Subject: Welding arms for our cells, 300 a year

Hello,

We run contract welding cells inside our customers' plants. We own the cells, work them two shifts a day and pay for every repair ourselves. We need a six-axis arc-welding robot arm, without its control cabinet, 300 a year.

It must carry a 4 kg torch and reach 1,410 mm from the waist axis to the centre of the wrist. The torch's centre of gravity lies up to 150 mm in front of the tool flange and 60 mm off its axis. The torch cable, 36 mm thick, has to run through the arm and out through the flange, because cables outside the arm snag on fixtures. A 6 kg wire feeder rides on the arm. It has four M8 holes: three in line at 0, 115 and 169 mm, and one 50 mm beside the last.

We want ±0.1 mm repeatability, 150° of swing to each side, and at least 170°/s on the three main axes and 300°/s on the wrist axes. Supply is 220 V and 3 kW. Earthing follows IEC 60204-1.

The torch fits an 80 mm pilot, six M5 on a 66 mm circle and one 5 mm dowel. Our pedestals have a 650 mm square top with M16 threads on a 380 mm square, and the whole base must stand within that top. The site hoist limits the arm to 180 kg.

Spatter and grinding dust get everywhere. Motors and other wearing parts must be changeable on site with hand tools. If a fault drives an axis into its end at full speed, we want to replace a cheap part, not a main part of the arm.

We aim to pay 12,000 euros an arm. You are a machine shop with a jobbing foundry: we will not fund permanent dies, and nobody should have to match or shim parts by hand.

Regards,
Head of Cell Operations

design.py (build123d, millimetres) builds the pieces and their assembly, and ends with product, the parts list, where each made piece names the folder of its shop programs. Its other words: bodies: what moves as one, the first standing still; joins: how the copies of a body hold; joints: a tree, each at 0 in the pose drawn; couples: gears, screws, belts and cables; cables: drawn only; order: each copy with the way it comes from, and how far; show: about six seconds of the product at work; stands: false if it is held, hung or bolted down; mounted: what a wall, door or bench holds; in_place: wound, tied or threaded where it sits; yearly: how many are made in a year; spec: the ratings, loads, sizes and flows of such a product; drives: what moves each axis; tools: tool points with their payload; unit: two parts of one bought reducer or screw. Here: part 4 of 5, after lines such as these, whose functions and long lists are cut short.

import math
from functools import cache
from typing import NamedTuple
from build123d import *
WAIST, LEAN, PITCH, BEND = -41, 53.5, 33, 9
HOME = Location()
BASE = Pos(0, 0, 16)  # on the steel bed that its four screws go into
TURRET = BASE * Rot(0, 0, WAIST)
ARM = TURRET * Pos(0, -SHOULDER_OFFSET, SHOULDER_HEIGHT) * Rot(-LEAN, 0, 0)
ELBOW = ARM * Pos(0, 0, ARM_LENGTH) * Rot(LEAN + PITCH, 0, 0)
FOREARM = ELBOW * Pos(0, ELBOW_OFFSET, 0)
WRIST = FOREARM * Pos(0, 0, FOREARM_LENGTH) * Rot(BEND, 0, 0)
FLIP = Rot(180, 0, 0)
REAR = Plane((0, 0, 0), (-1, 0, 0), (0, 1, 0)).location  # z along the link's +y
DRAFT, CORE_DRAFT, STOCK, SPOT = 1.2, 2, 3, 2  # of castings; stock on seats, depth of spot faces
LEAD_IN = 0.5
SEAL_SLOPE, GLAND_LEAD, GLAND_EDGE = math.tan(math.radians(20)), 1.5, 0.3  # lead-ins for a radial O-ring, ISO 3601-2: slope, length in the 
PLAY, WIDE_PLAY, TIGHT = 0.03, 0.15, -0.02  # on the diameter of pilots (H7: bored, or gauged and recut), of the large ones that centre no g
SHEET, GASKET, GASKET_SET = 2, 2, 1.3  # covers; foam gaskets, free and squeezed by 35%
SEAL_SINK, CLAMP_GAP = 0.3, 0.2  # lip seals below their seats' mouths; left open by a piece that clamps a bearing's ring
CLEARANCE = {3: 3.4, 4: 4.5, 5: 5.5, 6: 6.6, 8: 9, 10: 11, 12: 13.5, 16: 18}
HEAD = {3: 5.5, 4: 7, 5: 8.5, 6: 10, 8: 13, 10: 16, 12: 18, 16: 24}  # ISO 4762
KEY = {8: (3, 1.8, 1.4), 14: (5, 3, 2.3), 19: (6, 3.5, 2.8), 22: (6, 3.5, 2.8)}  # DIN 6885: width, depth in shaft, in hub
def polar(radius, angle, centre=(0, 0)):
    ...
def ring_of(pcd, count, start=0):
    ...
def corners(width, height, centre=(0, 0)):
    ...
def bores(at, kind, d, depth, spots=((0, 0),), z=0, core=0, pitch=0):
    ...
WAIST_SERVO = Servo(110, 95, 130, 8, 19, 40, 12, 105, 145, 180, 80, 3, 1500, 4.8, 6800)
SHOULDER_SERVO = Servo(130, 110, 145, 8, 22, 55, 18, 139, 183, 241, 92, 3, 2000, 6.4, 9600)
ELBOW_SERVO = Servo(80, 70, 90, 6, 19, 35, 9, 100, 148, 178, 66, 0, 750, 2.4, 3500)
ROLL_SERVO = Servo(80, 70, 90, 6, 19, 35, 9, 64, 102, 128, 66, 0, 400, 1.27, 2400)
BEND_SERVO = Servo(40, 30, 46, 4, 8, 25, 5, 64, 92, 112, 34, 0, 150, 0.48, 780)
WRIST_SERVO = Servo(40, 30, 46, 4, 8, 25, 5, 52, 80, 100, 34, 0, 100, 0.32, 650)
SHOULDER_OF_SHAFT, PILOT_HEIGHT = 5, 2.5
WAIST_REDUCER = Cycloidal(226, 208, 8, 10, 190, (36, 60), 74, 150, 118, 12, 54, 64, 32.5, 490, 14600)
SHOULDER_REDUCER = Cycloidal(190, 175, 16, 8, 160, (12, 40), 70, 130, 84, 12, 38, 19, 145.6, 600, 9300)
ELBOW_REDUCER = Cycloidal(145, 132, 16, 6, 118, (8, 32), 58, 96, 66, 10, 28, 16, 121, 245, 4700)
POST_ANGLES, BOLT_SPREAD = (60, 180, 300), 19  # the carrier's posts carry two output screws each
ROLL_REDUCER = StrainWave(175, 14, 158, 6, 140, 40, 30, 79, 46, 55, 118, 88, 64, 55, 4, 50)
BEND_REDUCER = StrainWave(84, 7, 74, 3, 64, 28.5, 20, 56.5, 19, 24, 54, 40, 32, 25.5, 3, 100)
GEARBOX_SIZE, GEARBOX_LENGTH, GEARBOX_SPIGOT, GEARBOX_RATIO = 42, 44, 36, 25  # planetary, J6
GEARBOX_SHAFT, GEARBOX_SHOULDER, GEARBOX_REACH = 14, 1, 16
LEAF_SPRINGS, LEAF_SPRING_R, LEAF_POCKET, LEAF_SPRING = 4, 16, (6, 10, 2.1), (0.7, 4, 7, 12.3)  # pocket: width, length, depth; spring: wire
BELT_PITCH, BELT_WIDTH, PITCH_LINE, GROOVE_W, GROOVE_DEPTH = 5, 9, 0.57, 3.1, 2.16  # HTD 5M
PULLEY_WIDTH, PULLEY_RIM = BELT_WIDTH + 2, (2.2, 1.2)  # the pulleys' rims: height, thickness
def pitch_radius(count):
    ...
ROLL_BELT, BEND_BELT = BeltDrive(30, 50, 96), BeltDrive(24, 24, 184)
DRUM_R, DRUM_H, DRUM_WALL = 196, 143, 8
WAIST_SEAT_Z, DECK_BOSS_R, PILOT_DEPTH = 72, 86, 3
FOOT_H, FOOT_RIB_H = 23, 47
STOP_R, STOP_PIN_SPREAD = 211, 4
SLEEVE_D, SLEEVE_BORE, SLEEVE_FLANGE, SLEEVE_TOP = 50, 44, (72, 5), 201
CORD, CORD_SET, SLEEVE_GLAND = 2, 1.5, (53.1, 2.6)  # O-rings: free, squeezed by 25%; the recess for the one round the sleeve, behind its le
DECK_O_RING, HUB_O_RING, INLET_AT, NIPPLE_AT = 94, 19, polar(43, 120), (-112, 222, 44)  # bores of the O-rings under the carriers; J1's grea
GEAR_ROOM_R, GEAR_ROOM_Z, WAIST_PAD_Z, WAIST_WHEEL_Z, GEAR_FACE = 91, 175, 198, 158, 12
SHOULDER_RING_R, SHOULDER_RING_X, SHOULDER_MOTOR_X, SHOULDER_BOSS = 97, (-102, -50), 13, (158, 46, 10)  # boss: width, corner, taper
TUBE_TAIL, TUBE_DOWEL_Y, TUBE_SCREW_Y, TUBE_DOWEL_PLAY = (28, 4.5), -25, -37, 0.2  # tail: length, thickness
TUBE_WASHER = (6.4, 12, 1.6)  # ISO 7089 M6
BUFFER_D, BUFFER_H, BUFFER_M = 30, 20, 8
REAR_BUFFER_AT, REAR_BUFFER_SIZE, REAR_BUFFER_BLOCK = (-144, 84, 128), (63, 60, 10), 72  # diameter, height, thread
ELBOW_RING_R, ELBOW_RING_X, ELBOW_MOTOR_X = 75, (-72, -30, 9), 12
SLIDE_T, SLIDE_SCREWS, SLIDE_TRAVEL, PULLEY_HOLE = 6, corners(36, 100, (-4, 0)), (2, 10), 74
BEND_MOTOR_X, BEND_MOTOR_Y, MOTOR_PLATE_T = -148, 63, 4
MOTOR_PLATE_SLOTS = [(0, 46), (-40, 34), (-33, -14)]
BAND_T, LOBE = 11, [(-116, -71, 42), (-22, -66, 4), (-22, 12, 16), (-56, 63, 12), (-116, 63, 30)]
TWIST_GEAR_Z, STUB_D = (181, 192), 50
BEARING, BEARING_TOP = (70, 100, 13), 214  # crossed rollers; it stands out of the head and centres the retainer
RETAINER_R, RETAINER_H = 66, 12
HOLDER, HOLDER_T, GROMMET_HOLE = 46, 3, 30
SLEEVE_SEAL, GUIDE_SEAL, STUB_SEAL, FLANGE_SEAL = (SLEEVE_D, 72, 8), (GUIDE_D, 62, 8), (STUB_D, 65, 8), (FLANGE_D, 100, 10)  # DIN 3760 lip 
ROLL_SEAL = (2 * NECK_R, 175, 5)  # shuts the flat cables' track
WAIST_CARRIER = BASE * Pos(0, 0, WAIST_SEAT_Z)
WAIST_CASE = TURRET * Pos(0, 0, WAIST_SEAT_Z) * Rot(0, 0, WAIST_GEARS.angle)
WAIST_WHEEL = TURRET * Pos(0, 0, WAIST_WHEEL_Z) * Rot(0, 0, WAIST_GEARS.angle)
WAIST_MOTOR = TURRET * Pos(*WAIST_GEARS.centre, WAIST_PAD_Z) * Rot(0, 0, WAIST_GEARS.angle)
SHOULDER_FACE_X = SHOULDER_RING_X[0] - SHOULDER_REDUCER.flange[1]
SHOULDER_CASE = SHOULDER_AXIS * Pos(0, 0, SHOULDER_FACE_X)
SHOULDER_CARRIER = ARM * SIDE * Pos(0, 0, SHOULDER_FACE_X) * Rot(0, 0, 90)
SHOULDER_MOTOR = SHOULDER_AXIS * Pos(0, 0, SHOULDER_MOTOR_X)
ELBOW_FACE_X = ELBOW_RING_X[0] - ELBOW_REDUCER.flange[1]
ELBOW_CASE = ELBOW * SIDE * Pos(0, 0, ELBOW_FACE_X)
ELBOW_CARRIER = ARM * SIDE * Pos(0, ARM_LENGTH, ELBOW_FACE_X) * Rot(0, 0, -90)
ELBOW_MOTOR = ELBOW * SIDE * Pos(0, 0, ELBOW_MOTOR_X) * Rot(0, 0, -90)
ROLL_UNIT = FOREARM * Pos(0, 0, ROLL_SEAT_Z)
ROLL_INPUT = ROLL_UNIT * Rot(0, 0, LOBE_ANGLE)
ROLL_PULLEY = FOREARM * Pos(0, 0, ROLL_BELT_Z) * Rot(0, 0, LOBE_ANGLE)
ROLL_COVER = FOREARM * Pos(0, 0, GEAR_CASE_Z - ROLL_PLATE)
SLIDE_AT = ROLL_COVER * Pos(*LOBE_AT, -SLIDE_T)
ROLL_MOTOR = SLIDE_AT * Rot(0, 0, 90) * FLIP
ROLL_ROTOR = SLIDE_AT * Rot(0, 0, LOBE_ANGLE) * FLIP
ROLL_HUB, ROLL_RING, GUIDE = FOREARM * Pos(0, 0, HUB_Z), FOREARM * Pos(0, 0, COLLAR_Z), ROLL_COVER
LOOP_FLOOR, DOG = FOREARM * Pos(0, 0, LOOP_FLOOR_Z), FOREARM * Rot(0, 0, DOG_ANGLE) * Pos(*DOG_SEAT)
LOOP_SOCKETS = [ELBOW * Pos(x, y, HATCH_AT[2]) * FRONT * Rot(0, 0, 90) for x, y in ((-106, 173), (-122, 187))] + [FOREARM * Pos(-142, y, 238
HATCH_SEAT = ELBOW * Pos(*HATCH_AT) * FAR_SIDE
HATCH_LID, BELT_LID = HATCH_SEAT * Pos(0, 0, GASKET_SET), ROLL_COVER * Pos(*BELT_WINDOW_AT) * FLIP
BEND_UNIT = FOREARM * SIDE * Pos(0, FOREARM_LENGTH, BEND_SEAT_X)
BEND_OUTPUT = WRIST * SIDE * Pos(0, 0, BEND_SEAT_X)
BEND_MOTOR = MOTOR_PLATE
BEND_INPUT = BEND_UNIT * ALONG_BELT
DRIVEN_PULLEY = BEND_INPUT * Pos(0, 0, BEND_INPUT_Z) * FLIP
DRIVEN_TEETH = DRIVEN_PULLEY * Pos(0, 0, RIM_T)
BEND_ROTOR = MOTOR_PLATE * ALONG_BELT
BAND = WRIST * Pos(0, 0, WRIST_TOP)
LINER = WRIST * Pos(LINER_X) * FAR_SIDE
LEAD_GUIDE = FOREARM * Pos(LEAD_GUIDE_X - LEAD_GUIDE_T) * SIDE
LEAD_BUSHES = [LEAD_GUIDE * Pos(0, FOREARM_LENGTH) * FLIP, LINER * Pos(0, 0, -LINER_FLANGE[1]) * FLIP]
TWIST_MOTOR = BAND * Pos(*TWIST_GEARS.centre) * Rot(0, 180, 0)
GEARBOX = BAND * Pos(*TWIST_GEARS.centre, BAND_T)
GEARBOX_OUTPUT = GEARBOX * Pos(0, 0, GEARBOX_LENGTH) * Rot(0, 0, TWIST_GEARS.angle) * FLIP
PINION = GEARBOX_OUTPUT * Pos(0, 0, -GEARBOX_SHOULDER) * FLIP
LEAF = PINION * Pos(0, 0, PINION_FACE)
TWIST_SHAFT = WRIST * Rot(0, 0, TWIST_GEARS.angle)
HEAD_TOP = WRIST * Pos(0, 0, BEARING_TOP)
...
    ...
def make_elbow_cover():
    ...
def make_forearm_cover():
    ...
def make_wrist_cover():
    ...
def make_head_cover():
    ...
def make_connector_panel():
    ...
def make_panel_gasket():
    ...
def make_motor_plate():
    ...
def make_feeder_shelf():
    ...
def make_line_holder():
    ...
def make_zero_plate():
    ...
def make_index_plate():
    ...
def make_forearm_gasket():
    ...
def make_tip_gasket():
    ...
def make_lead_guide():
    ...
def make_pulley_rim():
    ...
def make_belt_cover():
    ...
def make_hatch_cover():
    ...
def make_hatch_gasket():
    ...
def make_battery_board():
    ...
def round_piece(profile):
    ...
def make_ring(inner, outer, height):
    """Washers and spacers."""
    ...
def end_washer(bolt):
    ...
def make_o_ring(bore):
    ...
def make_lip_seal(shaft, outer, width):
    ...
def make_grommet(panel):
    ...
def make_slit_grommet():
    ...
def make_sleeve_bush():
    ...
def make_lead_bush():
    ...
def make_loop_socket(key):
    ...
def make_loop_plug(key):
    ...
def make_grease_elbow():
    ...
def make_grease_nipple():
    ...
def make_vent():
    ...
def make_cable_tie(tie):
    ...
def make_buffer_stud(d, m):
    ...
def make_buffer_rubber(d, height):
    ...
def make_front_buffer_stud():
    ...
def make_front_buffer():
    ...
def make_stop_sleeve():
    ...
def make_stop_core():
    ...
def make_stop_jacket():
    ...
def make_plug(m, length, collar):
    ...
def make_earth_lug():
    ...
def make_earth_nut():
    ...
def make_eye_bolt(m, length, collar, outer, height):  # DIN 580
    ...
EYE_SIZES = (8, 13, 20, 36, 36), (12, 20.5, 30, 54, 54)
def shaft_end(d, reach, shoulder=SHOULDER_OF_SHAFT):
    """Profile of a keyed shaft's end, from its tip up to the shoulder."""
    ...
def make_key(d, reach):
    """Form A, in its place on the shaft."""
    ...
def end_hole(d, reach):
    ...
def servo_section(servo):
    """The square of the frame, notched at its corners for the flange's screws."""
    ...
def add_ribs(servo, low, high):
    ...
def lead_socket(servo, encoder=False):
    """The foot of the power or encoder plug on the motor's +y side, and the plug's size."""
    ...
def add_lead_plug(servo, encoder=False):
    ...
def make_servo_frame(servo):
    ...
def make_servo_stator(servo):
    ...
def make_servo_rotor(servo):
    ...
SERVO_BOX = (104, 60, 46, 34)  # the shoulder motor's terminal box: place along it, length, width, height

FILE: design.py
@cache
def make_servo_brake(servo):
    with BuildPart() as brake:
        add(slab(servo_section(servo), servo.body, servo.brake))
        add_ribs(servo, servo.body, servo.brake - 6)
        add(slab(disc(servo.shaft / 2 + 2 + PLAY), servo.body, servo.brake), mode=Mode.SUBTRACT)
        if servo is not SHOULDER_SERVO:
            add_lead_plug(servo)
        add(slab(disc(0.3 * servo.frame + 1), servo.brake - 8.3, servo.brake - 4.7), mode=Mode.SUBTRACT)
    return brake.part


ENCODER_PLUG_Z = SHOULDER_SERVO.length - 17


def add_screw_heads(spots, z, m):
    """Of the screws that hold a bought unit together."""
    add([slab(disc(HEAD[m] / 2, at), z - 1, z + 0.6 * m, edge=0.1 * m) for at in spots])
    add([slab(Pos(*at) * hexagon(0.8 * m), z + 0.6 * m, z + 0.1 * m) for at in spots], mode=Mode.SUBTRACT)


@cache
def make_servo_encoder(servo):
    base = servo.brake + 0.45 * (servo.length - servo.brake) * (not servo.ribs) + 5 * bool(servo.ribs)
    lugs, rim = ring_of(0.96 * servo.cap, 4, 45 * (not servo.ribs)), servo.length - 0.05 * servo.cap * (not servo.ribs)
    with BuildPart() as cap:
        add(slab(servo_section(servo), servo.brake, base))
        add(slab(disc(servo.cap / 2), servo.brake, rim, edge=0.03 * servo.cap))
        if not servo.ribs:
            add(slab(disc(0.36 * servo.cap), rim - 1, servo.length, edge=0.02 * servo.cap))
        add([slab(disc(0.06 * servo.cap, at), servo.brake, rim - 0.5) for at in lugs])
        if servo.frame > WRIST_SERVO.frame:
            add_screw_heads(lugs, rim - 0.5, 4 if servo.ribs else 3)
        if servo.ribs:
            add_screw_heads([polar(0.51 * servo.frame, a) for a in range(61, 360, 90)], base, 5)
        add(slab(disc(0.36 * servo.cap), servo.brake, servo.brake + 9), mode=Mode.SUBTRACT)
        if servo is not SHOULDER_SERVO:
            add_lead_plug(servo, True)
    return cap.part


ON_MOTOR = Pos(0, SHOULDER_SERVO.frame / 2, SERVO_BOX[0]) * Rot(-90, 0, 0)
POWER_PLUG = (34, 30, 24)  # diameter, straight height, bend radius


def make_terminal_box():
    _, length, width, height = SERVO_BOX
    return slab(oblong(width, length, 5), 0, height, ON_MOTOR, 4, 2)


def make_power_plug():
    d, rise, bend = POWER_PLUG
    foot = ON_MOTOR * Pos(0, 0, SERVO_BOX[3])
    with BuildPart() as plug:
        add([slab(disc(d / 2 + 2), 0, 12, foot), slab(disc(d / 2), 12, 19, foot), slab(disc(d / 2 + 2), 19, rise, foot)])
        top = Plane(foot * Pos(0, 0, rise))
        revolve(top * disc(d / 2 - 2), Axis(top.from_local_coords((bend, 0, 0)), top.y_dir), 90)
        mouth = top.location * Pos(bend, 0, bend) * Rot(0, 90, 0)
        add([slab(disc(d / 2), 0, 22, mouth), slab(oblong(d + 10, 12, 5), 24, 36, mouth), slab(disc(d / 2 - 5), 20, 38, mouth)])
    return plug.part


POWER_MOUTH = ON_MOTOR * Pos(POWER_PLUG[2] + 38, 0, SERVO_BOX[3] + sum(POWER_PLUG[1:])) * Rot(0, 90, 0)
BOOT_END = POWER_MOUTH * Pos(14, 8, 34) * Rot(-15, 35, 0)


def make_plug_boot():
    with BuildPart() as boot:
        loft([POWER_MOUTH * disc(POWER_PLUG[0] / 2 - 6), BOOT_END * disc(9)])
    return boot.part


ENCODER_OUTLET = Pos(0, SHOULDER_SERVO.cap / 2 + 27, ENCODER_PLUG_Z) * Rot(0, 180 + WAIST, 0)


def make_encoder_plug():
    foot = Pos(0, 0, ENCODER_PLUG_Z) * Rot(-90, 0, 0)
    with BuildPart() as plug:
        add([slab(disc(13), 30, SHOULDER_SERVO.cap / 2 + 8, foot), slab(hexagon(30), SHOULDER_SERVO.cap / 2 + 8, SHOULDER_SERVO.cap / 2 + 17, foot)])
        add([slab(disc(15), SHOULDER_SERVO.cap / 2 + 17, SHOULDER_SERVO.cap / 2 + 38, foot, edge=4), slab(disc(8), 0, 28, ENCODER_OUTLET)])
        add(make_servo_encoder(SHOULDER_SERVO), mode=Mode.SUBTRACT)
    return plug.part


# ---------------------------------------------------------------- cycloidal reducers
def cycloid_zone(unit):
    """Where the two discs lie between the carrier's flanges."""
    return 0.28 * unit.length, 0.64 * unit.length


def crank_spots(unit):
    return ring_of(2 * unit.crank, 3)


def posts(unit, room=0):
    return [lobes([(*polar(unit.out_pcd / 2, a + s), 0.7 * unit.out_m + room) for s in (-BOLT_SPREAD, BOLT_SPREAD)]) for a in POST_ANGLES]


def bearing_width(unit):
    return 0.14 * unit.length


def make_cycloidal_case(unit, bolts, at):
    (low, high), (start, end), r, out = unit.flange, cycloid_zone(unit), unit.carrier / 2, unit.spigot / 2
    with BuildPart() as case:
        revolve(section(eased([(r + 0.3, 4), (out, 4, 2), (out, low), (unit.od / 2, low, 1), (unit.od / 2, high, 1), (out, high),
                               (out, high + 4), (out - 1.6, high + 4), (out - 1.6, high + 6.8), (out, high + 6.8), (out, unit.length, 2),
                               (r + 7, unit.length), (r + 7, end), (r + 2, end), (r + 2, start), (r + 7, start), (r + 7, start - bearing_width(unit)), (r + 0.3, start - bearing_width(unit))])), Axis.Z)
        if unit is WAIST_REDUCER:  # the end wall that carries the hollow input
            revolve(tube(unit.sun + 2 * PLAY, unit.carrier + 16, unit.length - 4, unit.length), Axis.Z)
        add([slab(disc(1.5, spot), start, end) for spot in ring_of(2 * r + 4, 40)])  # the ring of pins
        drill(bolts.clear(at))
    return case.part


def make_cycloidal_o_ring(unit):
    with BuildPart() as ring:
        with Locations((0, 0, unit.flange[1] + 5.4)):
            Torus(unit.spigot / 2 - 0.6, 1)
    return ring.part


@cache
def make_main_bearing(unit):
    return make_ring(unit.carrier + 2 * PLAY, unit.carrier + 14, bearing_width(unit))


def main_bearings(unit, at):
    start, end = cycloid_zone(unit)
    return [at * Pos(0, 0, z) * make_main_bearing(unit) for z in (start - bearing_width(unit), end)]


def make_cycloidal_carrier(unit, holes):
    (start, end), top = cycloid_zone(unit), 0.82 * unit.length
    with BuildPart() as carrier:
        revolve(section(eased([(0, 0), (unit.carrier / 2, 0, 1), (unit.carrier / 2, start), (0, start)])), Axis.Z)
        add(slab(disc(unit.carrier / 2), end, top))
        add([slab(post, start, end) for post in posts(unit)])
        add([slab(disc(0.06 * unit.carrier + PLAY, spot), 8, top) for spot in crank_spots(unit)], mode=Mode.SUBTRACT)
        hollow = unit is WAIST_REDUCER  # the others have a grease way through their middle
        add([slab(disc(unit.sun / 2 + (PLAY if hollow else 1)), 10, top), slab(disc(SLEEVE_D / 2 + 1 if hollow else 4), 0, top)], mode=Mode.SUBTRACT)
        drill(plain(holes))
    return carrier.part


@cache
def make_cycloid_disc(unit):
    start, end = cycloid_zone(unit)
    with BuildPart() as lobed:
        extrude(disc(unit.carrier / 2 + 0.2), amount=(end - start) / 2 - 0.6)
        add([slab(shape, 0, end) for shape in (*posts(unit, 1), disc(unit.sun / 2 + 1), *[disc(0.06 * unit.carrier + PLAY, spot) for spot in crank_spots(unit)])], mode=Mode.SUBTRACT)
    return lobed.part


def cycloid_discs(unit, at):
    start, end = cycloid_zone(unit)
    return [at * Pos(0, 0, z + 0.2) * make_cycloid_disc(unit) for z in (start, (start + end) / 2)]


@cache
def make_crankshaft(unit):
    journal, gear, low = 0.06 * unit.carrier, unit.crank - unit.sun / 2 - 0.3, 0.82 * unit.length
    return round_piece([(0, 8), (journal, 8), (journal, low), (gear, low), (gear, unit.length - 7), (0, unit.length - 7)])


def crankshafts(unit, at):
    return [at * Pos(*spot) * make_crankshaft(unit) for spot in crank_spots(unit)]


def make_input_gear(unit, servo, motor_z, bolt):
    """The reducer's sun gear, on a sleeve that is keyed to the motor's shaft and drawn on by a bolt through its middle."""
    tip, top, bore = motor_z - servo.reach, motor_z - SHOULDER_OF_SHAFT, CLEARANCE[bolt.m] / 2
    with BuildPart() as gear:
        revolve(section([(bore, tip - bolt.grip), (unit.sun / 2, tip - bolt.grip), (unit.sun / 2, unit.length), (servo.shaft / 2 + 7, unit.length + 4), (servo.shaft / 2 + 7, top),
                         (servo.shaft / 2 + LEAD_IN, top), (servo.shaft / 2, top - LEAD_IN), (servo.shaft / 2, tip - 1), (bore, tip - 1)]), Axis.Z)
        add(slab(keyway(servo.shaft, 0), tip - 1, top), mode=Mode.SUBTRACT)
    return gear.part


def make_hollow_input():
    unit, seat = WAIST_REDUCER, WAIST_WHEEL_Z - WAIST_SEAT_Z
    with BuildPart() as shaft:
        revolve(section(eased([(27, 10.2), (unit.sun / 2, 10.2), (unit.sun / 2, unit.length - 6.5), (36, unit.length - 6.5), (36, unit.length - 4.1), (unit.sun / 2, unit.length - 4.1),
                               (unit.sun / 2, unit.length + 0.1), (43, unit.length + 0.1), (43, seat), (WHEEL_PILOT / 2, seat), (WHEEL_PILOT / 2, seat + 4, 1), (27, seat + 4)])), Axis.Z)
        drill(plain(WAIST_WHEEL_BOLTS.tapped(WAIST_CASE)))
    return shaft.part


# ---------------------------------------------------------------- strain wave units, gearbox, bearing, belt
def make_wave_housing(unit):
    r, out = unit.body / 2, unit.out_d / 2 + PLAY
    with BuildPart() as case:
        revolve(section(eased([(unit.shaft / 2 + PLAY, -unit.depth), (r, -unit.depth, 1.6), (r, 0), (unit.od / 2, 0), (unit.od / 2, unit.flange), (r, unit.flange), (r, unit.out_z - 4, 1.6), (out, unit.out_z - 4),
                               (out, 2), (0.8 * r, 2), (0.8 * r, 7 - unit.depth), (unit.shaft / 2 + PLAY, 7 - unit.depth)])), Axis.Z)
        drill(bores(HOME, "drill", CLEARANCE[unit.m], unit.flange, ring_of(unit.pcd, 12), unit.flange))
    return case.part


def make_wave_output(unit, holes):
    """The output ring with the flexspline's thin cup."""
    cup = 0.8 * unit.body / 2 - 0.3
    with BuildPart() as output:
        revolve(section(eased([(unit.shaft / 2 + PLAY, 2.3), (cup - 1, 2.3), (cup - 1, 9 - unit.depth), (cup, 9 - unit.depth), (cup, 2.3), (unit.out_d / 2, 2.3), (unit.out_d / 2, unit.out_z, 1), (unit.shaft / 2 + PLAY, unit.out_z)])), Axis.Z)
        drill(plain(holes))
    return output.part


def make_wave_generator(unit, holes):
    low, cam = unit.out_z + 1 - unit.length, 0.8 * unit.body / 2 - 1.5
    with BuildPart() as shaft:
        revolve(section(eased([(unit.bore / 2, low), (unit.in_d / 2, low, 1), (unit.in_d / 2, -unit.depth - 0.4), (unit.shaft / 2, -unit.depth - 0.4), (unit.shaft / 2, 10 - unit.depth), (cam, 10 - unit.depth),
                               (cam, -0.35 * unit.depth), (unit.shaft / 2, -0.35 * unit.depth), (unit.shaft / 2, unit.out_z - 1), (unit.bore / 2, unit.out_z - 1)])), Axis.Z)
        drill(plain(holes))
    return shaft.part


def make_gearbox_case():
    with BuildPart() as case:
        extrude(oblong(GEARBOX_SIZE, GEARBOX_SIZE, 6), amount=GEARBOX_LENGTH)
        add(slab(disc(GEARBOX_SPIGOT / 2), 0, CLAMP_GAP - BAND_T, edge=LEAD_IN))
        pilot, floor = (WRIST_SERVO.pilot + PLAY) / 2, PILOT_HEIGHT + 0.5 - BAND_T  # it centres the motor
        revolve(section([(0, -BAND_T), (pilot, -BAND_T), (pilot, floor), (8 + PLAY, floor), (8 + PLAY, 20), (17, 20), (17, GEARBOX_LENGTH - 6), (GEARBOX_SHAFT / 2 + 2 + PLAY, GEARBOX_LENGTH - 6), (GEARBOX_SHAFT / 2 + 2 + PLAY, GEARBOX_LENGTH), (0, GEARBOX_LENGTH)]), Axis.Z, mode=Mode.SUBTRACT)
        drill(plain(TWIST_MOTOR_BOLTS.tapped(GEARBOX)))
    return case.part


def make_gearbox_input():
    """In the motor's frame: a keyed coupling with the sun gear."""
    tip, bore = -WRIST_SERVO.reach - 1, (WRIST_SERVO.shaft + PLAY) / 2
    with BuildPart() as sun:
        revolve(section([(bore, -SHOULDER_OF_SHAFT), (8, -SHOULDER_OF_SHAFT), (8, -BAND_T - 21), (4, -BAND_T - 21), (4, -BAND_T - 27), (0, -BAND_T - 27), (0, tip), (bore, tip)]), Axis.Z)
        add(slab(keyway(WRIST_SERVO.shaft), tip, 0), mode=Mode.SUBTRACT)
    return sun.part


@cache
def make_gearbox_key():
    """Form B, in its place on the shaft."""
    width, depth, _ = KEY[GEARBOX_SHAFT]
    return slab(oblong(width, width, at=(GEARBOX_SHAFT / 2 - depth + width / 2, 0)), -GEARBOX_SHOULDER - 1, -GEARBOX_REACH)


def make_gearbox_output():
    with BuildPart() as carrier:
        revolve(section([*shaft_end(GEARBOX_SHAFT, GEARBOX_REACH, GEARBOX_SHOULDER), (GEARBOX_SHAFT / 2 + 2, 6.2), (16.8, 6.2), (16.8, 23.8), (8.3, 23.8), (8.3, 22), (4.3, 22), (4.3, 16.5), (0, 16.5)]), Axis.Z)
        add(make_gearbox_key(), mode=Mode.SUBTRACT)
        drill(plain(end_hole(GEARBOX_SHAFT, GEARBOX_REACH)))
    return carrier.part


ROLLER_R, ROLLER = 42.1, 3.5


def make_bearing_outer():
    r, middle = ROLLER_R + 0.25, BEARING[2] / 2
    return round_piece(eased([(r, 0), (BEARING[1] / 2, 0, 1.3), (BEARING[1] / 2, BEARING[2], 1.3), (r, BEARING[2]), (r, middle + ROLLER), (r + ROLLER, middle), (r, middle - ROLLER)]))


def make_bearing_inner():
    r, middle = ROLLER_R - 0.25, BEARING[2] / 2
    return round_piece(eased([(BEARING[0] / 2, 0, 1.3), (r, 0), (r, middle - ROLLER), (ROLLER_R, middle - ROLLER), (ROLLER_R + ROLLER, middle), (ROLLER_R, middle + ROLLER), (r, middle + ROLLER), (r, BEARING[2]), (BEARING[0] / 2, BEARING[2], 1.3)]))


def make_motor_pulley(servo, count, low):
    """z = 0 lies on the shaft's shoulder; its teeth begin at low."""
    length, bore, hub = servo.reach + 1 - SHOULDER_OF_SHAFT, (servo.shaft + PLAY) / 2, servo.shaft / 2 + 5
    r, high, (rise, t) = pulley_radius(count), low + PULLEY_WIDTH, PULLEY_RIM
    with BuildPart() as wheel:
        revolve(section([(bore, 0), (hub, 0), (hub, low - t), (r + rise, low - t), (r + rise, low), (r, low), (r, high), (r + rise, high), (r + rise, high + t), (hub, high + t), (hub, length), (bore, length)]), Axis.Z)
        cut_grooves(count, low, high)
        add(slab(keyway(servo.shaft), 0, length), mode=Mode.SUBTRACT)
    return wheel.part


def belt_point(belt, s, out):
    """s along the pitch line, either way from the far side of the reducer's pulley; out from that line."""
    large, small, wrap = pitch_radius(belt.driven), pitch_radius(belt.driver), math.acos(-belt.step / belt.centres)
    run, gone = math.sqrt(belt.centres ** 2 - belt.step ** 2), abs(s) - large * wrap
    angle = math.degrees(wrap + min(gone, 0) / large + max(gone - run, 0) / small)
    ends = [Vector(*polar(r + out, 180 + angle, (x, 0))) for r, x in ((large, 0), (small, belt.centres))]
    at = ends[0] + (ends[1] - ends[0]) * min(max(gone / run, 0), 1)
    return at.X, math.copysign(1, s) * at.Y


def make_belt(belt):
    tooth, land, back = ((-1.5, 0), (-0.7, 1.8), (0.7, 1.8), (1.5, 0)), 0.5, 1.2
    inside = [belt_point(belt, (k - belt.teeth // 2) * BELT_PITCH + s, -land - depth) for k in range(belt.teeth) for s, depth in tooth]
    with BuildPart() as band:
        outside = lobes([(0, 0, pitch_radius(belt.driven) + back), (belt.centres, 0, pitch_radius(belt.driver) + back)]).outer_wire()
        extrude(Face(outside, [Wire.make_polygon(inside)]), amount=BELT_WIDTH / 2, both=True)
    return band.part


def make_socket(d, flange, square):
    with BuildPart() as socket:
        extrude(oblong(flange, flange, 3), amount=SOCKET_BOLTS.grip)
        revolve(section([(0, -14), (d / 2 - 0.4, -14), (d / 2 - 0.4, 20), (d / 2 - 3, 20), (d / 2 - 3, 8), (0, 8)]), Axis.Z)
        add(slab(oblong(3, 3, at=(0, d / 2 - 4)), 8, 20))  # key
        drill(bores(HOME, "drill", CLEARANCE[3], SOCKET_BOLTS.grip, corners(square, square), SOCKET_BOLTS.grip))
    return socket.part


WAIST_CARRIER_HOLES = [*WAIST_OUT_BOLTS.tapped(WAIST_CARRIER), *WAIST_DOWEL.slip(WAIST_CARRIER)]
SHOULDER_CARRIER_HOLES = [*SHOULDER_OUT_BOLTS.tapped(SHOULDER_CARRIER), *SHOULDER_DOWEL.slip(SHOULDER_CARRIER)]
ELBOW_CARRIER_HOLES = [*ELBOW_OUT_BOLTS.tapped(ELBOW_CARRIER), *ELBOW_DOWEL.slip(ELBOW_CARRIER)]
ROLL_OUTPUT_HOLES, ROLL_INPUT_HOLES = ROLL_OUT_BOLTS.tapped(ROLL_UNIT), ROLL_PULLEY_BOLTS.tapped(ROLL_INPUT, 7.5)
BEND_OUTPUT_HOLES, BEND_INPUT_HOLES = BEND_OUT_BOLTS.tapped(BEND_OUTPUT), PULLEY_BOLTS.tapped(BEND_INPUT)
ROLL_TEETH_Z, BEND_TEETH_Z = [(in_frame(rotor * ON_SHAFT, wheel)).position.Z for rotor, wheel in ((ROLL_ROTOR, ROLL_PULLEY), (BEND_ROTOR, DRIVEN_TEETH))]
CARRIER_O_RINGS = [seat * Pos(0, 0, -CORD_SET / 2) for seat in (WAIST_CARRIER, SHOULDER_CARRIER, ELBOW_CARRIER)]
SEALS = (TURRET * Pos(0, 0, WAIST_PAD_Z - SEAL_SINK) * FLIP, WRIST * Pos(0, 0, TWIST_GEAR_Z[0] - 2 - STUB_SEAL[2] - SEAL_SINK), HEAD_TOP * Pos(0, 0, RETAINER_H - SEAL_SINK) * FLIP, ROLL_HUB * Pos(0, 0, HUB_SEAL_Z) * FLIP)

if __name__ == "__main__":
    assembly = Compound(children=[
        BASE * make_base(),  # Base-1
        *[BASE * Pos(*at, FOOT_H - SPOT) * make_ring(17, 30, 3) for at in ANCHORS.spots],  # Anchor washer
        *ANCHORS.screws(),  # Anchor screw
        BASE_STOP * make_base_stop_pin(),  # Base stop pin-1
        *STOP_BOLTS.screws(),  # Base stop screw
        BASE * Pos(0, STOP_R, DRUM_H + 0.5) * make_stop_sleeve(),  # Stop sleeve-1
        INLET * make_grease_elbow(),  # Grease elbow-1
        NIPPLE * make_grease_nipple(),  # Grease nipple-1
        CARRIER_O_RINGS[0] * make_o_ring(DECK_O_RING),  # Deck O-ring-1
        SLEEVE * Pos(0, 0, GLAND_LEAD + SLEEVE_GLAND[1] / 2) * make_o_ring(SLEEVE_D),  # Sleeve O-ring-1
        BASE * Pos(0, 0, SLEEVE_TOP) * make_sleeve_bush(),  # Sleeve bush-1
        SLEEVE * make_cable_sleeve(),  # Cable sleeve-1
        *SLEEVE_BOLTS.screws(),  # Sleeve screw
        PANEL_SEAT * Pos(0, 0, (GASKET_SET - GASKET) / 2) * make_panel_gasket(),  # Panel gasket-1
        PANEL * make_connector_panel(),  # Connector panel-1
        *PANEL_BOLTS.screws(),  # Panel screw
        PANEL * Pos(SOCKETS[0][0], SOCKET_Y, PANEL_T) * make_socket(*SOCKETS[0][1:]),  # Power socket-1
        PANEL * Pos(SOCKETS[1][0], SOCKET_Y, PANEL_T) * make_socket(*SOCKETS[1][1:]),  # Signal socket-1
        *SOCKET_BOLTS.screws(),  # Socket screw
        EARTH_BOLT.at * Pos(*EARTH_BOLT.spots[0]) * make_ring(5.3, 10, 1),  # Earth washer-1
        *EARTH_BOLT.screws(),  # Earth screw
        *[at * make_ring(5.3, 10, LOCK_WASHER_T) for at in EARTH_POINTS],  # Earth lock washer
        *[at * Pos(0, 0, LOCK_WASHER_T) * make_earth_lug() for at in EARTH_POINTS],  # Earth lug
        *BOND_BOLT.screws(),  # Base earth screw
        EARTH_STUD * Pos(0, 0, LOCK_WASHER_T + LUG_T) * make_earth_nut(),  # Earth nut-1
        *[BOARD * Pos(*at, -SPACER_H) * make_ring(3.2, 6, SPACER_H) for at in BOARD_BOLTS.spots],  # Board spacer
        BOARD * make_battery_board(),  # Battery board-1
        *BOARD_BOLTS.screws(),  # Board screw

        WAIST_CASE * make_cycloidal_case(WAIST_REDUCER, WAIST_CASE_BOLTS, WAIST_CASE),  # J1 reducer case-1
        WAIST_CASE * make_cycloidal_o_ring(WAIST_REDUCER),  # J1 reducer O-ring-1
        *main_bearings(WAIST_REDUCER, WAIST_CASE),  # J1 main bearing
        WAIST_CARRIER * make_cycloidal_carrier(WAIST_REDUCER, WAIST_CARRIER_HOLES),  # J1 reducer carrier-1

        *cycloid_discs(WAIST_REDUCER, WAIST_CARRIER),  # J1 cycloid disc
        *crankshafts(WAIST_REDUCER, WAIST_CARRIER),  # J1 crankshaft
        WAIST_CASE * make_hollow_input(),  # J1 reducer input-1
        WAIST_DOWEL.pin(),  # J1 dowel-1
        *WAIST_CASE_BOLTS.screws(),  # J1 case screw
        *WAIST_OUT_BOLTS.screws(),  # J1 carrier screw
        WAIST_WHEEL * make_centre_gear(),  # J1 centre gear-1
        *WAIST_WHEEL_BOLTS.screws(),  # J1 gear screw
        WAIST_MOTOR * make_servo_frame(WAIST_SERVO),  # J1 motor frame-1
        WAIST_MOTOR * make_servo_stator(WAIST_SERVO),  # J1 motor stator-1
        WAIST_MOTOR * make_servo_brake(WAIST_SERVO),  # J1 motor brake-1
        WAIST_MOTOR * make_servo_encoder(WAIST_SERVO),  # J1 motor encoder-1
        WAIST_MOTOR * make_servo_rotor(WAIST_SERVO),  # J1 motor rotor-1
        WAIST_MOTOR * make_key(WAIST_SERVO.shaft, WAIST_SERVO.reach),  # J1 motor key-1
        *WAIST_MOTOR_BOLTS.screws(),  # J1 motor screw
        WAIST_MOTOR * ON_SHAFT * make_waist_pinion(),  # J1 pinion-1
        end_washer(WAIST_END),  # J1 end washer-1
        *WAIST_END.screws(),  # J1 end screw

        TURRET * make_turret(),  # Turret-1
        SEALS[0] * make_lip_seal(*SLEEVE_SEAL),  # Sleeve seal-1
        *STOP_PINS.screws(),  # Turret stop pin
        FRONT_STOP * make_stop_tube(),  # Stop tube-1
        TUBE_DOWEL.pin(),  # Stop tube dowel-1
        FRONT_STOP * Pos(0, TUBE_SCREW_Y, TUBE_TAIL[1]) * make_ring(*TUBE_WASHER),  # Stop tube washer-1
        *TUBE_BOLT.screws(),  # Stop tube screw
        EYE * make_eye_bolt(*EYE_SIZES[0]),  # Eye bolt-1
        *BRASS_BOLT.screws(),  # Turret earth screw
        *BLOCK_BOLT.screws(),  # Block screw
        ZERO_PLATE * make_zero_plate(),  # Zero plate-1
        *[at * make_index_plate() for at in INDEX_PLATES],  # Index plate
        *[at * make_plug(10, 8, 14) for at in FILL_PLUGS],  # Fill plug
        *[at * make_plug(10, 8, 14) for at in DRAIN_PLUGS],  # Drain plug
        *[at * make_o_ring(HUB_O_RING) for at in CARRIER_O_RINGS[1:]],  # Hub O-ring
        *[at * make_line_holder() for at in HOLDERS],  # Line holder
        *[screw for bolts in HOLDER_BOLTS for screw in bolts.screws()],  # Holder screw
        *[screw for bolts in TAB_BOLTS for screw in bolts.screws()],  # Tab screw
        *[at * Pos(HOLDER / 2) * make_grommet(HOLDER_T) for at in HOLDERS],  # Holder grommet

        SHOULDER_CASE * make_cycloidal_case(SHOULDER_REDUCER, SHOULDER_CASE_BOLTS, SHOULDER_CASE),  # J2 reducer case-1
        SHOULDER_CASE * make_cycloidal_o_ring(SHOULDER_REDUCER),  # J2 reducer O-ring-1
        *main_bearings(SHOULDER_REDUCER, SHOULDER_CASE),  # J2 main bearing
        SHOULDER_CARRIER * make_cycloidal_carrier(SHOULDER_REDUCER, SHOULDER_CARRIER_HOLES),  # J2 reducer carrier-1
        *cycloid_discs(SHOULDER_REDUCER, SHOULDER_CARRIER),  # J2 cycloid disc
        *crankshafts(SHOULDER_REDUCER, SHOULDER_CARRIER),  # J2 crankshaft
        SHOULDER_CASE * make_input_gear(SHOULDER_REDUCER, SHOULDER_SERVO, SHOULDER_MOTOR_X - SHOULDER_FACE_X, SHOULDER_END),  # J2 reducer input-1
        *SHOULDER_END.screws(),  # J2 end screw
        SHOULDER_DOWEL.pin(),  # J2 dowel-1
        *SHOULDER_CASE_BOLTS.screws(),  # J2 case screw
        *[SHOULDER_OUT_BOLTS.at * Pos(*at, SHOULDER_GRIP) * make_ring(*HARD_WASHER) for at in SHOULDER_OUT_BOLTS.spots],  # J2 carrier washer
        *SHOULDER_OUT_BOLTS.screws(),  # J2 carrier screw
        SHOULDER_MOTOR * make_servo_frame(SHOULDER_SERVO),  # J2 motor frame-1
        SHOULDER_MOTOR * make_servo_stator(SHOULDER_SERVO),  # J2 motor stator-1
        SHOULDER_MOTOR * make_servo_brake(SHOULDER_SERVO),  # J2 motor brake-1
        SHOULDER_MOTOR * make_servo_encoder(SHOULDER_SERVO),  # J2 motor encoder-1
        SHOULDER_MOTOR * make_servo_rotor(SHOULDER_SERVO),  # J2 motor rotor-1
        SHOULDER_MOTOR * make_key(SHOULDER_SERVO.shaft, SHOULDER_SERVO.reach),  # J2 motor key-1
        SHOULDER_MOTOR * make_terminal_box(),  # J2 terminal box-1
        SHOULDER_MOTOR * make_power_plug(),  # J2 power plug-1
        SHOULDER_MOTOR * make_plug_boot(),  # J2 plug boot-1
        SHOULDER_MOTOR * make_encoder_plug(),  # J2 encoder plug-1
        *SHOULDER_MOTOR_BOLTS.screws(),  # J2 motor screw

        ARM * make_lower_arm(),  # Lower arm-1
        ARM_LID * make_arm_cover(),  # Arm cover-1
        *ARM_LID_BOLTS.screws(),  # Arm cover screw
        ARM_LID * make_shoulder_cover(),  # Shoulder cover-1
        *SHOULDER_LID_BOLTS.screws(),  # Shoulder cover screw
        ARM_LID * make_slit_grommet(),  # Cover grommet-1
        ELBOW_LID * make_elbow_cover(),  # Elbow cover-1
        *ELBOW_LID_BOLTS.screws(),  # Elbow cover screw
        FRONT_BUFFER * make_front_buffer_stud(),  # Front buffer stud-1
        FRONT_BUFFER * make_front_buffer(),  # Front buffer-1
        *[at * make_buffer_stud(BUFFER_D, BUFFER_M) for at in ELBOW_BUFFERS],  # Arm buffer stud
        *[at * make_buffer_rubber(BUFFER_D, BUFFER_H) for at in ELBOW_BUFFERS],  # Arm buffer
        REAR_BUFFER * make_buffer_stud(*REAR_BUFFER_SIZE[::2]),  # Rear buffer stud-1
        REAR_BUFFER * make_buffer_rubber(*REAR_BUFFER_SIZE[:2]),  # Rear buffer-1
        *ARM_BOND_BOLT.screws(),  # Arm earth screw

        ELBOW_CASE * make_cycloidal_case(ELBOW_REDUCER, ELBOW_CASE_BOLTS, ELBOW_CASE),  # J3 reducer case-1
        ELBOW_CASE * make_cycloidal_o_ring(ELBOW_REDUCER),  # J3 reducer O-ring-1
        *main_bearings(ELBOW_REDUCER, ELBOW_CASE),  # J3 main bearing
        ELBOW_CARRIER * make_cycloidal_carrier(ELBOW_REDUCER, ELBOW_CARRIER_HOLES),  # J3 reducer carrier-1
        *cycloid_discs(ELBOW_REDUCER, ELBOW_CARRIER),  # J3 cycloid disc
        *crankshafts(ELBOW_REDUCER, ELBOW_CARRIER),  # J3 crankshaft
        ELBOW_CASE * Rot(0, 0, -90) * make_input_gear(ELBOW_REDUCER, ELBOW_SERVO, ELBOW_MOTOR_X - ELBOW_FACE_X, ELBOW_END),  # J3 reducer input-1
        *ELBOW_END.screws(),  # J3 end screw
        ELBOW_DOWEL.pin(),  # J3 dowel-1
        *ELBOW_CASE_BOLTS.screws(),  # J3 case screw
        *ELBOW_OUT_BOLTS.screws(),  # J3 carrier screw
        ELBOW_MOTOR * make_servo_frame(ELBOW_SERVO),  # J3 motor frame-1
        ELBOW_MOTOR * make_servo_stator(ELBOW_SERVO),  # J3 motor stator-1
        ELBOW_MOTOR * make_servo_brake(ELBOW_SERVO),  # J3 motor brake-1
        ELBOW_MOTOR * make_servo_encoder(ELBOW_SERVO),  # J3 motor encoder-1
        ELBOW_MOTOR * make_servo_rotor(ELBOW_SERVO),  # J3 motor rotor-1
        ELBOW_MOTOR * make_key(ELBOW_SERVO.shaft, ELBOW_SERVO.reach),  # J3 motor key-1
        *ELBOW_MOTOR_BOLTS.screws(),  # J3 motor screw

        ELBOW * make_elbow_housing(),  # Elbow housing-1
        LIFTING_EYE * make_eye_bolt(*EYE_SIZES[1]),  # Lifting eye-1
        SHELF_AT * make_feeder_shelf(),  # Feeder shelf-1
        *SHELF_BOLTS.screws(),  # Shelf screw
        SIGHT_PLUG * make_plug(16, 5, 21),  # Sight plug-1
        ROLL_UNIT * make_wave_housing(ROLL_REDUCER),  # J4 reducer housing-1
        ROLL_UNIT * make_wave_output(ROLL_REDUCER, ROLL_OUTPUT_HOLES),  # J4 reducer output-1
        ROLL_INPUT * make_wave_generator(ROLL_REDUCER, ROLL_INPUT_HOLES),  # J4 wave generator-1
        *ROLL_CASE_BOLTS.screws(),  # J4 case screw
        ROLL_PULLEY * make_roll_pulley(),  # J4 driven pulley-1
        *ROLL_PULLEY_BOLTS.screws(),  # J4 pulley screw
        ROLL_PULLEY * Pos(0, 0, PULLEY_WIDTH / 2) * make_belt(ROLL_BELT),  # J4 belt-1
        ROLL_COVER * make_roll_motor_plate(),  # J4 motor plate-1
        *ROLL_COVER_BOLTS.screws(),  # J4 plate screw
        *[dowel.pin() for dowel in PLATE_DOWELS],  # J4 plate dowel
        BELT_LID * make_belt_cover(),  # J4 belt cover-1
        *BELT_LID_BOLTS.screws(),  # Belt cover screw
        SLIDE_AT * make_motor_slide(),  # J4 motor slide-1
        *[SLIDE_BOLTS.at * Pos(*at, SLIDE_T) * make_ring(5.3, 10, 1) for at in SLIDE_BOLTS.spots],  # J4 slide washer
        *SLIDE_BOLTS.screws(),  # J4 slide screw
        ROLL_MOTOR * make_servo_frame(ROLL_SERVO),  # J4 motor frame-1
        ROLL_MOTOR * make_servo_stator(ROLL_SERVO),  # J4 motor stator-1
        ROLL_MOTOR * make_servo_brake(ROLL_SERVO),  # J4 motor brake-1
        ROLL_MOTOR * make_servo_encoder(ROLL_SERVO),  # J4 motor encoder-1
        ROLL_ROTOR * make_servo_rotor(ROLL_SERVO),  # J4 motor rotor-1
        ROLL_ROTOR * make_key(ROLL_SERVO.shaft, ROLL_SERVO.reach),  # J4 motor key-1
        *ROLL_MOTOR_BOLTS.screws(),  # J4 motor screw
        ROLL_ROTOR * ON_SHAFT * make_motor_pulley(ROLL_SERVO, ROLL_BELT.driver, ROLL_TEETH_Z),  # J4 motor pulley-1
        end_washer(ROLL_END),  # J4 end washer-1
        *ROLL_END.screws(),  # J4 end screw
        GUIDE * make_guide_tube(),  # Guide tube-1
        *GUIDE_BOLTS.screws(),  # Guide screw
        LOOP_FLOOR * make_loop_floor(),  # Loop floor-1
        *[at * make_loop_socket(1) for at in LOOP_SOCKETS[::2]],  # Loop socket
        *[at * make_loop_plug(1) for at in LOOP_SOCKETS[::2]],  # Loop plug
        *[at * make_loop_socket(-1) for at in LOOP_SOCKETS[1::2]],  # Loop signal socket
        *[at * make_loop_plug(-1) for at in LOOP_SOCKETS[1::2]],  # Loop signal plug
        *[screw for bolts in LOOP_BOLTS for screw in bolts.screws()],  # Loop screw
        HATCH_SEAT * Pos(0, 0, (GASKET_SET - GASKET) / 2) * make_hatch_gasket(),  # Hatch gasket-1
        HATCH_LID * make_hatch_cover(),  # Hatch cover-1
        *HATCH_BOLTS.screws(),  # Hatch screw
        ROLL_RING * make_roll_ring(),  # Roll ring-1
        ROLL_RING * Pos(0, 0, ROLL_SEAL_Z) * make_lip_seal(*ROLL_SEAL),  # Roll seal-1
        *ROLL_RING_BOLTS.screws(),  # Ring screw
        ROLL_HUB * make_roll_hub(),  # Roll hub-1
        SEALS[3] * make_lip_seal(*GUIDE_SEAL),  # Guide seal-1
        HUB_DOWEL.pin(),  # Hub dowel-1
        DOG * make_roll_dog(),  # Roll dog-1
        *DOG_BOLTS.screws(),  # Dog screw
        *ROLL_OUT_BOLTS.screws(),  # J4 output screw

        FOREARM * make_forearm(),  # Forearm-1
        BEAM_SEAT * Pos(0, 0, (GASKET_SET - GASKET) / 2) * make_forearm_gasket(),  # Forearm gasket-1
        BEAM_LID * make_forearm_cover(),  # Forearm cover-1
        *BEAM_LID_BOLTS.screws(),  # Forearm cover screw
        BEAM_SEAT * Pos(0, 0, (GASKET_SET - GASKET) / 2) * make_tip_gasket(),  # Tip gasket-1
        BEAM_SEAT * make_tip_cover(),  # Tip cover-1
        *TIP_LID_BOLTS.screws(),  # Tip cover screw
        LEAD_GUIDE * make_lead_guide(),  # Lead guide-1
        *LEAD_GUIDE_BOLTS.screws(),  # Lead guide screw
        *[at * make_lead_bush() for at in LEAD_BUSHES],  # Lead bush
        *[at * make_stop_core() for at in WRIST_BUFFERS],  # Wrist buffer stud
        *[at * make_stop_jacket() for at in WRIST_BUFFERS],  # Wrist buffer
        BEND_MOTOR * make_servo_frame(BEND_SERVO),  # J5 motor frame-1
        BEND_MOTOR * make_servo_stator(BEND_SERVO),  # J5 motor stator-1
        BEND_MOTOR * make_servo_brake(BEND_SERVO),  # J5 motor brake-1
        BEND_MOTOR * make_servo_encoder(BEND_SERVO),  # J5 motor encoder-1
        BEND_ROTOR * make_servo_rotor(BEND_SERVO),  # J5 motor rotor-1
        BEND_ROTOR * make_key(BEND_SERVO.shaft, BEND_SERVO.reach),  # J5 motor key-1
        MOTOR_PLATE_AT * make_motor_plate(),  # J5 motor plate-1
        *BEND_MOTOR_BOLTS.screws(),  # J5 motor screw
        *[MOTOR_PLATE_BOLTS.at * Pos(*at, MOTOR_PLATE_T) * make_ring(5.3, 10, 1) for at in MOTOR_PLATE_BOLTS.spots],  # J5 plate washer
        *MOTOR_PLATE_BOLTS.screws(),  # J5 plate screw
        BEND_ROTOR * ON_SHAFT * make_motor_pulley(BEND_SERVO, BEND_BELT.driver, BEND_TEETH_Z),  # J5 motor pulley-1
        end_washer(BEND_END),  # J5 end washer-1
        *BEND_END.screws(),  # J5 end screw
        DRIVEN_TEETH * Pos(0, 0, PULLEY_WIDTH / 2) * make_belt(BEND_BELT),  # J5 belt-1
        DRIVEN_PULLEY * make_driven_pulley(),  # J5 driven pulley-1
        DRIVEN_TEETH * Pos(0, 0, PULLEY_WIDTH) * make_pulley_rim(),  # J5 pulley rim-1
        *PULLEY_BOLTS.screws(),  # J5 pulley screw
        BEND_UNIT * make_wave_housing(BEND_REDUCER),  # J5 reducer housing-1
        BEND_OUTPUT * make_wave_output(BEND_REDUCER, BEND_OUTPUT_HOLES),  # J5 reducer output-1
        BEND_INPUT * make_wave_generator(BEND_REDUCER, BEND_INPUT_HOLES),  # J5 wave generator-1
        *BEND_CASE_BOLTS.screws(),  # J5 case screw
        *BEND_OUT_BOLTS.screws(),  # J5 output screw

        WRIST * make_wrist_body(),  # Wrist body-1
        LINER * make_wrist_liner(),  # Wrist liner-1
        *LINER_BOLTS.screws(),  # Liner screw
        VENT * make_vent(),  # Wrist vent-1

        WRIST_LID * make_wrist_cover(),  # Wrist cover-1
        *WRIST_LID_BOLTS.screws(),  # Wrist cover screw
        BAND * make_adapter_plate(),  # Adapter plate-1
        *BAND_BOLTS.screws(),  # Adapter screw
        *[dowel.pin() for dowel in BAND_DOWELS],  # Head dowel
        *[dowel.pin() for dowel in BODY_DOWELS],  # Adapter dowel
        TWIST_MOTOR * make_servo_frame(WRIST_SERVO),  # Wrist motor frame-1
        TWIST_MOTOR * make_servo_stator(WRIST_SERVO),  # Wrist motor stator-1
        TWIST_MOTOR * make_servo_brake(WRIST_SERVO),  # Wrist motor brake-1
        TWIST_MOTOR * make_servo_encoder(WRIST_SERVO),  # Wrist motor encoder-1
        TWIST_MOTOR * make_servo_rotor(WRIST_SERVO),  # Wrist motor rotor-1
        TWIST_MOTOR * make_key(WRIST_SERVO.shaft, WRIST_SERVO.reach),  # Wrist motor key-1
        GEARBOX * make_gearbox_case(),  # J6 gearbox case-1
        TWIST_MOTOR * make_gearbox_input(),  # J6 gearbox input-1
        GEARBOX_OUTPUT * make_gearbox_output(),  # J6 gearbox output-1
        GEARBOX_OUTPUT * make_gearbox_key(),  # J6 gearbox key-1
        *TWIST_MOTOR_BOLTS.screws(),  # J6 motor screw
        PINION * make_twist_pinion(),  # J6 pinion-1
        LEAF * make_pinion_leaf(),  # J6 pinion leaf-1
        *[LEAF * at * Pos(0, -LEAF_POCKET[1] / 2) * REAR * make_leaf_spring() for at in SPRING_PLACES],  # J6 pinion spring
        end_washer(TWIST_END),  # J6 end washer-1
        *TWIST_END.screws(),  # J6 end screw
        WRIST * make_ring_head(),  # Ring head-1
        *HEAD_BOLTS.screws(),  # Head screw
        GREASE_PLUG * make_plug(16, 5, 21),  # Grease plug-1
        HEAD_LID * make_head_cover(),  # Head cover-1
        *HEAD_LID_BOLTS.screws(),  # Head cover screw
        SEALS[1] * make_lip_seal(*STUB_SEAL),  # Inner wrist seal-1
        TWIST_SHAFT * make_hollow_shaft(),  # Hollow gear shaft-1
        WRIST * Pos(0, 0, BEARING_Z) * make_bearing_outer(),  # J6 bearing outer ring-1
        WRIST * Pos(0, 0, BEARING_Z) * make_bearing_inner(),  # J6 bearing inner ring-1
        HEAD_TOP * make_bearing_retainer(),  # Bearing retainer-1
        *RETAINER_BOLTS.screws(),  # Retainer screw
        SEALS[2] * make_lip_seal(*FLANGE_SEAL),  # Flange seal-1
        FLANGE * make_flange(),  # Flange-1
        *FLANGE_BOLTS.screws(),  # Flange screw

        BASE_TIE.at * make_cable_tie(BASE_TIE),  # Base tie-1
        *[tie.at * make_cable_tie(tie) for tie in (TURRET_TIE, *ARM_TIES)],  # Harness tie
        ELBOW_TIE.at * make_cable_tie(ELBOW_TIE),  # Elbow tie-1
        *[tie.at * make_cable_tie(tie) for tie in BEAM_TIES],  # Beam tie
        MOTOR_TIE.at * make_cable_tie(MOTOR_TIE),  # Motor tie-1
        WRIST_TIE.at * make_cable_tie(WRIST_TIE),  # Wrist tie-1
        GUARD_TIE.at * make_cable_tie(GUARD_TIE),  # Guard tie-1
        *[screw for tie in TIES for screw in tie.bolt.screws()],  # Tie screw
    ])


# ================================================================ the product
def point(frame, *at):
    return [round(v, 3) for v in (frame * Pos(*at)).position]


def along(frame, *way):
    return [round(v, 6) for v in ((frame * Pos(*(way or (0, 0, 1)))).position - frame.position).normalized()]


def threads(holes):
    return [{"male": False, "d": b.d, "pitch": b.pitch, "from": list(b.at), "to": list(b.at - b.way * b.depth)} for b in holes if b.kind == "tap"]


def stud(d, pitch, length):
    return [{"male": True, "d": d, "pitch": pitch, "from": [0, 0, 0], "to": [0, 0, -length]}]


def made(name, material, finish):
    return {name: {"folder": name.lower().replace(" ", "_"), "material": material, "finish": finish}}


def bought(name, material, finish, grams, **more):
    return {"bought": name, "material": material, "finish": finish, "grams": round(grams, 1), **more}


def servo_pieces(tag, servo, finishes, in_grease=False):
    shaft = "oil-sealed shaft, " if in_grease else ""
    name, g = f"AC servo motor {servo.frame} frame, 220 V {servo.watts} W, {servo.torque} N m, 24 V brake, absolute encoder, thermal protector, {shaft}with key and plugs", servo.grams
    return {f"{tag} motor frame": bought(name, "aluminium", finishes[0], 0.19 * g), f"{tag} motor stator": bought(name, "electrical steel", "copper", 0.24 * g),
            f"{tag} motor brake": bought(name, "steel", finishes[1], 0.32 * g), f"{tag} motor encoder": bought(name, "aluminium", finishes[2], 0.05 * g),
            f"{tag} motor rotor": bought(name, "steel", "bright steel", 0.2 * g, threads=threads(end_hole(servo.shaft, servo.reach))), f"{tag} motor key": bought(name, "steel", "bright steel", 0.007 * KEY[servo.shaft][0] ** 2 * (servo.reach - 7))}


def cycloidal_pieces(tag, unit, holes, input_holes=()):
    name, g = f"cycloidal reducer {unit.od} mm, {unit.ratio} to 1, {unit.rated} N m, oil-sealed output, with main bearings and input gear", unit.grams
    return {f"{tag} reducer case": bought(name, "alloy steel", "bright steel", 0.394 * g), f"{tag} reducer O-ring": bought(name, "rubber NBR", "black rubber", 2),
            f"{tag} main bearing": bought(name, "bearing steel", "ground steel", 0.022 * g), f"{tag} reducer carrier": bought(name, "alloy steel", "grey steel", 0.35 * g, threads=threads(holes)),
            f"{tag} cycloid disc": bought(name, "bearing steel", "ground steel", 0.06 * g), f"{tag} crankshaft": bought(name, "alloy steel", "bright steel", 0.014 * g),
            f"{tag} reducer input": bought(name, "alloy steel", "bright steel", 0.05 * g, threads=threads(input_holes))}


def wave_pieces(tag, name, grams, out_holes, in_holes):
    return {f"{tag} reducer housing": bought(name, "alloy steel", "grey steel", grams[0]), f"{tag} reducer output": bought(name, "bearing steel", "bright steel", grams[1], threads=threads(out_holes)),
            f"{tag} wave generator": bought(name, "alloy steel", "bright steel", grams[2], threads=threads(in_holes))}


ORANGE, BLACK, MOTOR_BLACK, SILVER = "#f2581f paint", "#26272c paint", "#35373f paint", "aluminium"
SCREWS = {
    "Anchor screw": ANCHORS, "Turret stop pin": STOP_PINS, "Sleeve screw": SLEEVE_BOLTS, "Panel screw": PANEL_BOLTS, "Socket screw": SOCKET_BOLTS,
    "Earth screw": EARTH_BOLT, "Board screw": BOARD_BOLTS, "J1 case screw": WAIST_CASE_BOLTS, "J1 carrier screw": WAIST_OUT_BOLTS, "J1 gear screw": WAIST_WHEEL_BOLTS,
    "J1 motor screw": WAIST_MOTOR_BOLTS, "J1 end screw": WAIST_END, "Holder screw": HOLDER_BOLTS[0], "J2 case screw": SHOULDER_CASE_BOLTS, "J2 carrier screw": SHOULDER_OUT_BOLTS,
    "J2 motor screw": SHOULDER_MOTOR_BOLTS, "Arm cover screw": ARM_LID_BOLTS, "Elbow cover screw": ELBOW_LID_BOLTS, "J3 case screw": ELBOW_CASE_BOLTS, "J3 carrier screw": ELBOW_OUT_BOLTS,
    "J3 motor screw": ELBOW_MOTOR_BOLTS, "Shelf screw": SHELF_BOLTS, "J4 case screw": ROLL_CASE_BOLTS, "J4 pulley screw": ROLL_PULLEY_BOLTS, "J4 plate screw": ROLL_COVER_BOLTS,
    "J4 motor screw": ROLL_MOTOR_BOLTS, "J4 end screw": ROLL_END, "Guide screw": GUIDE_BOLTS, "Ring screw": ROLL_RING_BOLTS, "J4 output screw": ROLL_OUT_BOLTS,
    "Forearm cover screw": BEAM_LID_BOLTS, "J5 motor screw": BEND_MOTOR_BOLTS, "J5 plate screw": MOTOR_PLATE_BOLTS, "J5 end screw": BEND_END, "J5 pulley screw": PULLEY_BOLTS,
    "J5 case screw": BEND_CASE_BOLTS, "J5 output screw": BEND_OUT_BOLTS, "Wrist cover screw": WRIST_LID_BOLTS, "Adapter screw": BAND_BOLTS, "J6 motor screw": TWIST_MOTOR_BOLTS,
    "J6 end screw": TWIST_END, "Head screw": HEAD_BOLTS, "Head cover screw": HEAD_LID_BOLTS, "Retainer screw": RETAINER_BOLTS, "Flange screw": FLANGE_BOLTS, "Tie screw": BASE_TIE.bolt,
    "Base earth screw": BOND_BOLT, "Turret earth screw": BRASS_BOLT, "Block screw": BLOCK_BOLT, "Tab screw": TAB_BOLTS[0], "J2 end screw": SHOULDER_END, "J3 end screw": ELBOW_END,
    "Shoulder cover screw": SHOULDER_LID_BOLTS, "J4 slide screw": SLIDE_BOLTS, "Loop screw": LOOP_BOLTS[0], "Dog screw": DOG_BOLTS, "Liner screw": LINER_BOLTS,
    "Base stop screw": STOP_BOLTS, "Arm earth screw": ARM_BOND_BOLT, "Belt cover screw": BELT_LID_BOLTS, "Hatch screw": HATCH_BOLTS, "Tip cover screw": TIP_LID_BOLTS, "Lead guide screw": LEAD_GUIDE_BOLTS,
    "Stop tube screw": TUBE_BOLT}
TIE_COPIES = ["Base tie-1", "Harness tie-1", "Harness tie-2", "Harness tie-3", "Elbow tie-1", "Beam tie-1", "Beam tie-2", "Motor tie-1", "Wrist tie-1", "Guard tie-1"]
SCREW_FINISHES = {**dict.fromkeys(("Turret stop pin", "J2 case screw", "J3 case screw", "Holder screw", "Earth screw", "Base earth screw", "Arm earth screw", "Retainer screw"), "zinc steel"), "Turret earth screw": "brass",
                  **dict.fromkeys(("Wrist cover screw", "Ring screw", "Forearm cover screw", "Tip cover screw", "Hatch screw", "Arm cover screw", "Shoulder cover screw", "Elbow cover screw"), ORANGE)}
COUNTS = {**{name: len(bolts.spots) for name, bolts in SCREWS.items()}, "Anchor washer": 4, "Board spacer": 4, "J2 carrier washer": 6, "J4 slide washer": 4, "Arm buffer": len(ELBOW_BUFFERS), "Arm buffer stud": len(ELBOW_BUFFERS),
          "J5 plate washer": len(MOTOR_PLATE_SLOTS), "J6 pinion spring": LEAF_SPRINGS, **dict.fromkeys(("Head dowel", "Adapter dowel", "J4 plate dowel", "Drain plug", "Hub O-ring"), 2),
          **{f"{tag} {part}": n for tag in ("J1", "J2", "J3") for part, n in (("main bearing", 2), ("cycloid disc", 2), ("crankshaft", 3))}}


def copies(*names):
    """All copies of the pieces named; a name with its number stands for that copy."""
    return [copy for name in names for copy in ([name] if name[-1].isdigit() else [f"{name}-{k + 1}" for k in range(COUNTS.get(name, 1))])]


def stator(tag):
    return [f"{tag} motor {part}-1" for part in ("frame", "stator", "brake", "encoder")]


def rotor(tag):
    return [f"{tag} motor {part}-1" for part in ("rotor", "key")]


def case(tag):
    return copies(f"{tag} reducer case", f"{tag} reducer O-ring", f"{tag} main bearing")


def carrier(tag):
    return copies(f"{tag} reducer carrier", f"{tag} cycloid disc", f"{tag} crankshaft")


def hinge(name, on, moves, frame, limits=None):
    return {"name": name, "type": "hinge", "on": on, "moves": moves, "at": point(frame, 0, 0, 0), "axis": along(frame), **({"range": limits} if limits else {})}


def drive(joint, tag, servo, ratio, efficiency, speed, most=math.inf, steady=math.inf):
    rated = min(round(servo.torque * ratio * efficiency), steady)
    return {"joint": joint, "by": [f"{tag} motor stator-1", f"{tag} motor rotor-1"], "rated": rated, "peak": min(round(2.5 * rated), most), "speed": speed, "brake": True}


def put(names, frame=None, travel=0, way=(0, 0, 1)):
    names = [c for name in ([names] if isinstance(names, str) else names) for c in ([name] if name[0] == "@" else copies(name))]
    return {"put": names, **({"from": along(frame, *way), "travel": travel} if frame else {})}


def screw_in(name):
    return put(name, SCREWS[name].at, SCREWS[name].length + 5)


def group(name, *steps):
    return {"group": name, "steps": list(steps)}


def holder_steps(k):
    return [put(f"Line holder-{k + 1}", HOLDER_WALLS[k], 30), put([f"Holder screw-{2 * k + n}" for n in (1, 2)], HOLDER_WALLS[k], 12), put(f"Holder grommet-{k + 1}", HOLDERS[k], 12),
            put(f"Tab screw-{k + 1}", TAB_BOLTS[k].at, 12)]


def loop_copies(*numbers):
    return [copy for k in numbers for copy in (*[f"Loop {'signal ' * (k % 2)}{part}-{k // 2 + 1}" for part in ("socket", "plug")], f"Loop screw-{k + 1}")]


def loop_steps(*numbers):
    return [put(names, LOOP_BOLTS[k].at, travel) for k in numbers for names, travel in ((loop_copies(k)[:2], 80), (loop_copies(k)[2], 12))]


def tie_copies(*numbers):
    return [copy for k in numbers for copy in (TIE_COPIES[k], f"Tie screw-{k + 1}")]


def tie_steps(*numbers):
    return [put(copy, TIES[k].at, 15) for k in numbers for copy in tie_copies(k)]


# ---------------------------------------------------------------- harness where it runs inside
LINKS = {"base": BASE, "turret": TURRET, "lower arm": ARM, "elbow": ELBOW, "forearm": FOREARM, "wrist": WRIST}
LEAD_D = {"J1": (9, 5), "J2": (11, 6), "J3": (6, 5), "J4": (6, 5), "J5": (4.5, 4), "J6": (4.5, 4)}  # power with brake, encoder
BEND_RATIO, BUNDLE_R, GUARD_R = 3.25, 28, 75


def on(body, *points, frame=None):
    return [(body, ((frame or LINKS[body]) * Pos(*p)).position) for p in points]


def bent(radius, corners):
    """Stations (body, place, way) of a run through corners that are rounded."""
    ways = [(q - p).normalized() for (_, p), (_, q) in zip(corners, corners[1:])]
    stations = [(*corners[0], ways[0])]
    for (body, at), a, b in zip(corners[1:], ways, ways[1:]):
        turn = math.radians(a.get_angle(b))
        start, inward, steps = at - a * radius * math.tan(turn / 2), (b - a * a.dot(b)).normalized(), math.ceil(turn / 0.5)
        for t in (turn * k / steps for k in range(steps + 1)):
            stations.append((body, start + (a * math.sin(t) + inward * (1 - math.cos(t))) * radius, a * math.cos(t) + inward * math.sin(t)))
    return stations + [(*corners[-1], ways[-1])]


def strand(stations, offset):
    """A lead that lies beside the middle of a bundle."""
    out, last = [], stations[0][2]
    for body, at, way in stations:
        offset, last = offset - (last + way) * (offset.dot(way) / (1 + last.dot(way))), way
        out.append((body, at + offset, way))
    return out


def onward(stations, run, radius, corners):
    body, at, way = stations[-1]
    return stations + bent(radius, [(body, at), (body, at + way * run), *corners])[1:]


def cable(d, stations, finish="black rubber"):
    kept = [s for s, t in zip(stations, stations[1:]) if (s[1] - t[1]).length > 1.5] + stations[-1:]
    return {"d": d, "finish": finish, "through": [[body, [round(v, 2) for v in at], [round(v, 4) for v in way]] for body, at, way in kept]}


def into_plug(body, motor, servo, encoder, run):
    """The last two corners of a lead: it comes along the motor, from the flange's side if run is negative."""
    (x, y, z), size = lead_socket(servo, encoder)
    z += 2 * size * (run > 0)
    return on(body, (x, y, z + run), (x, y, z), frame=motor)
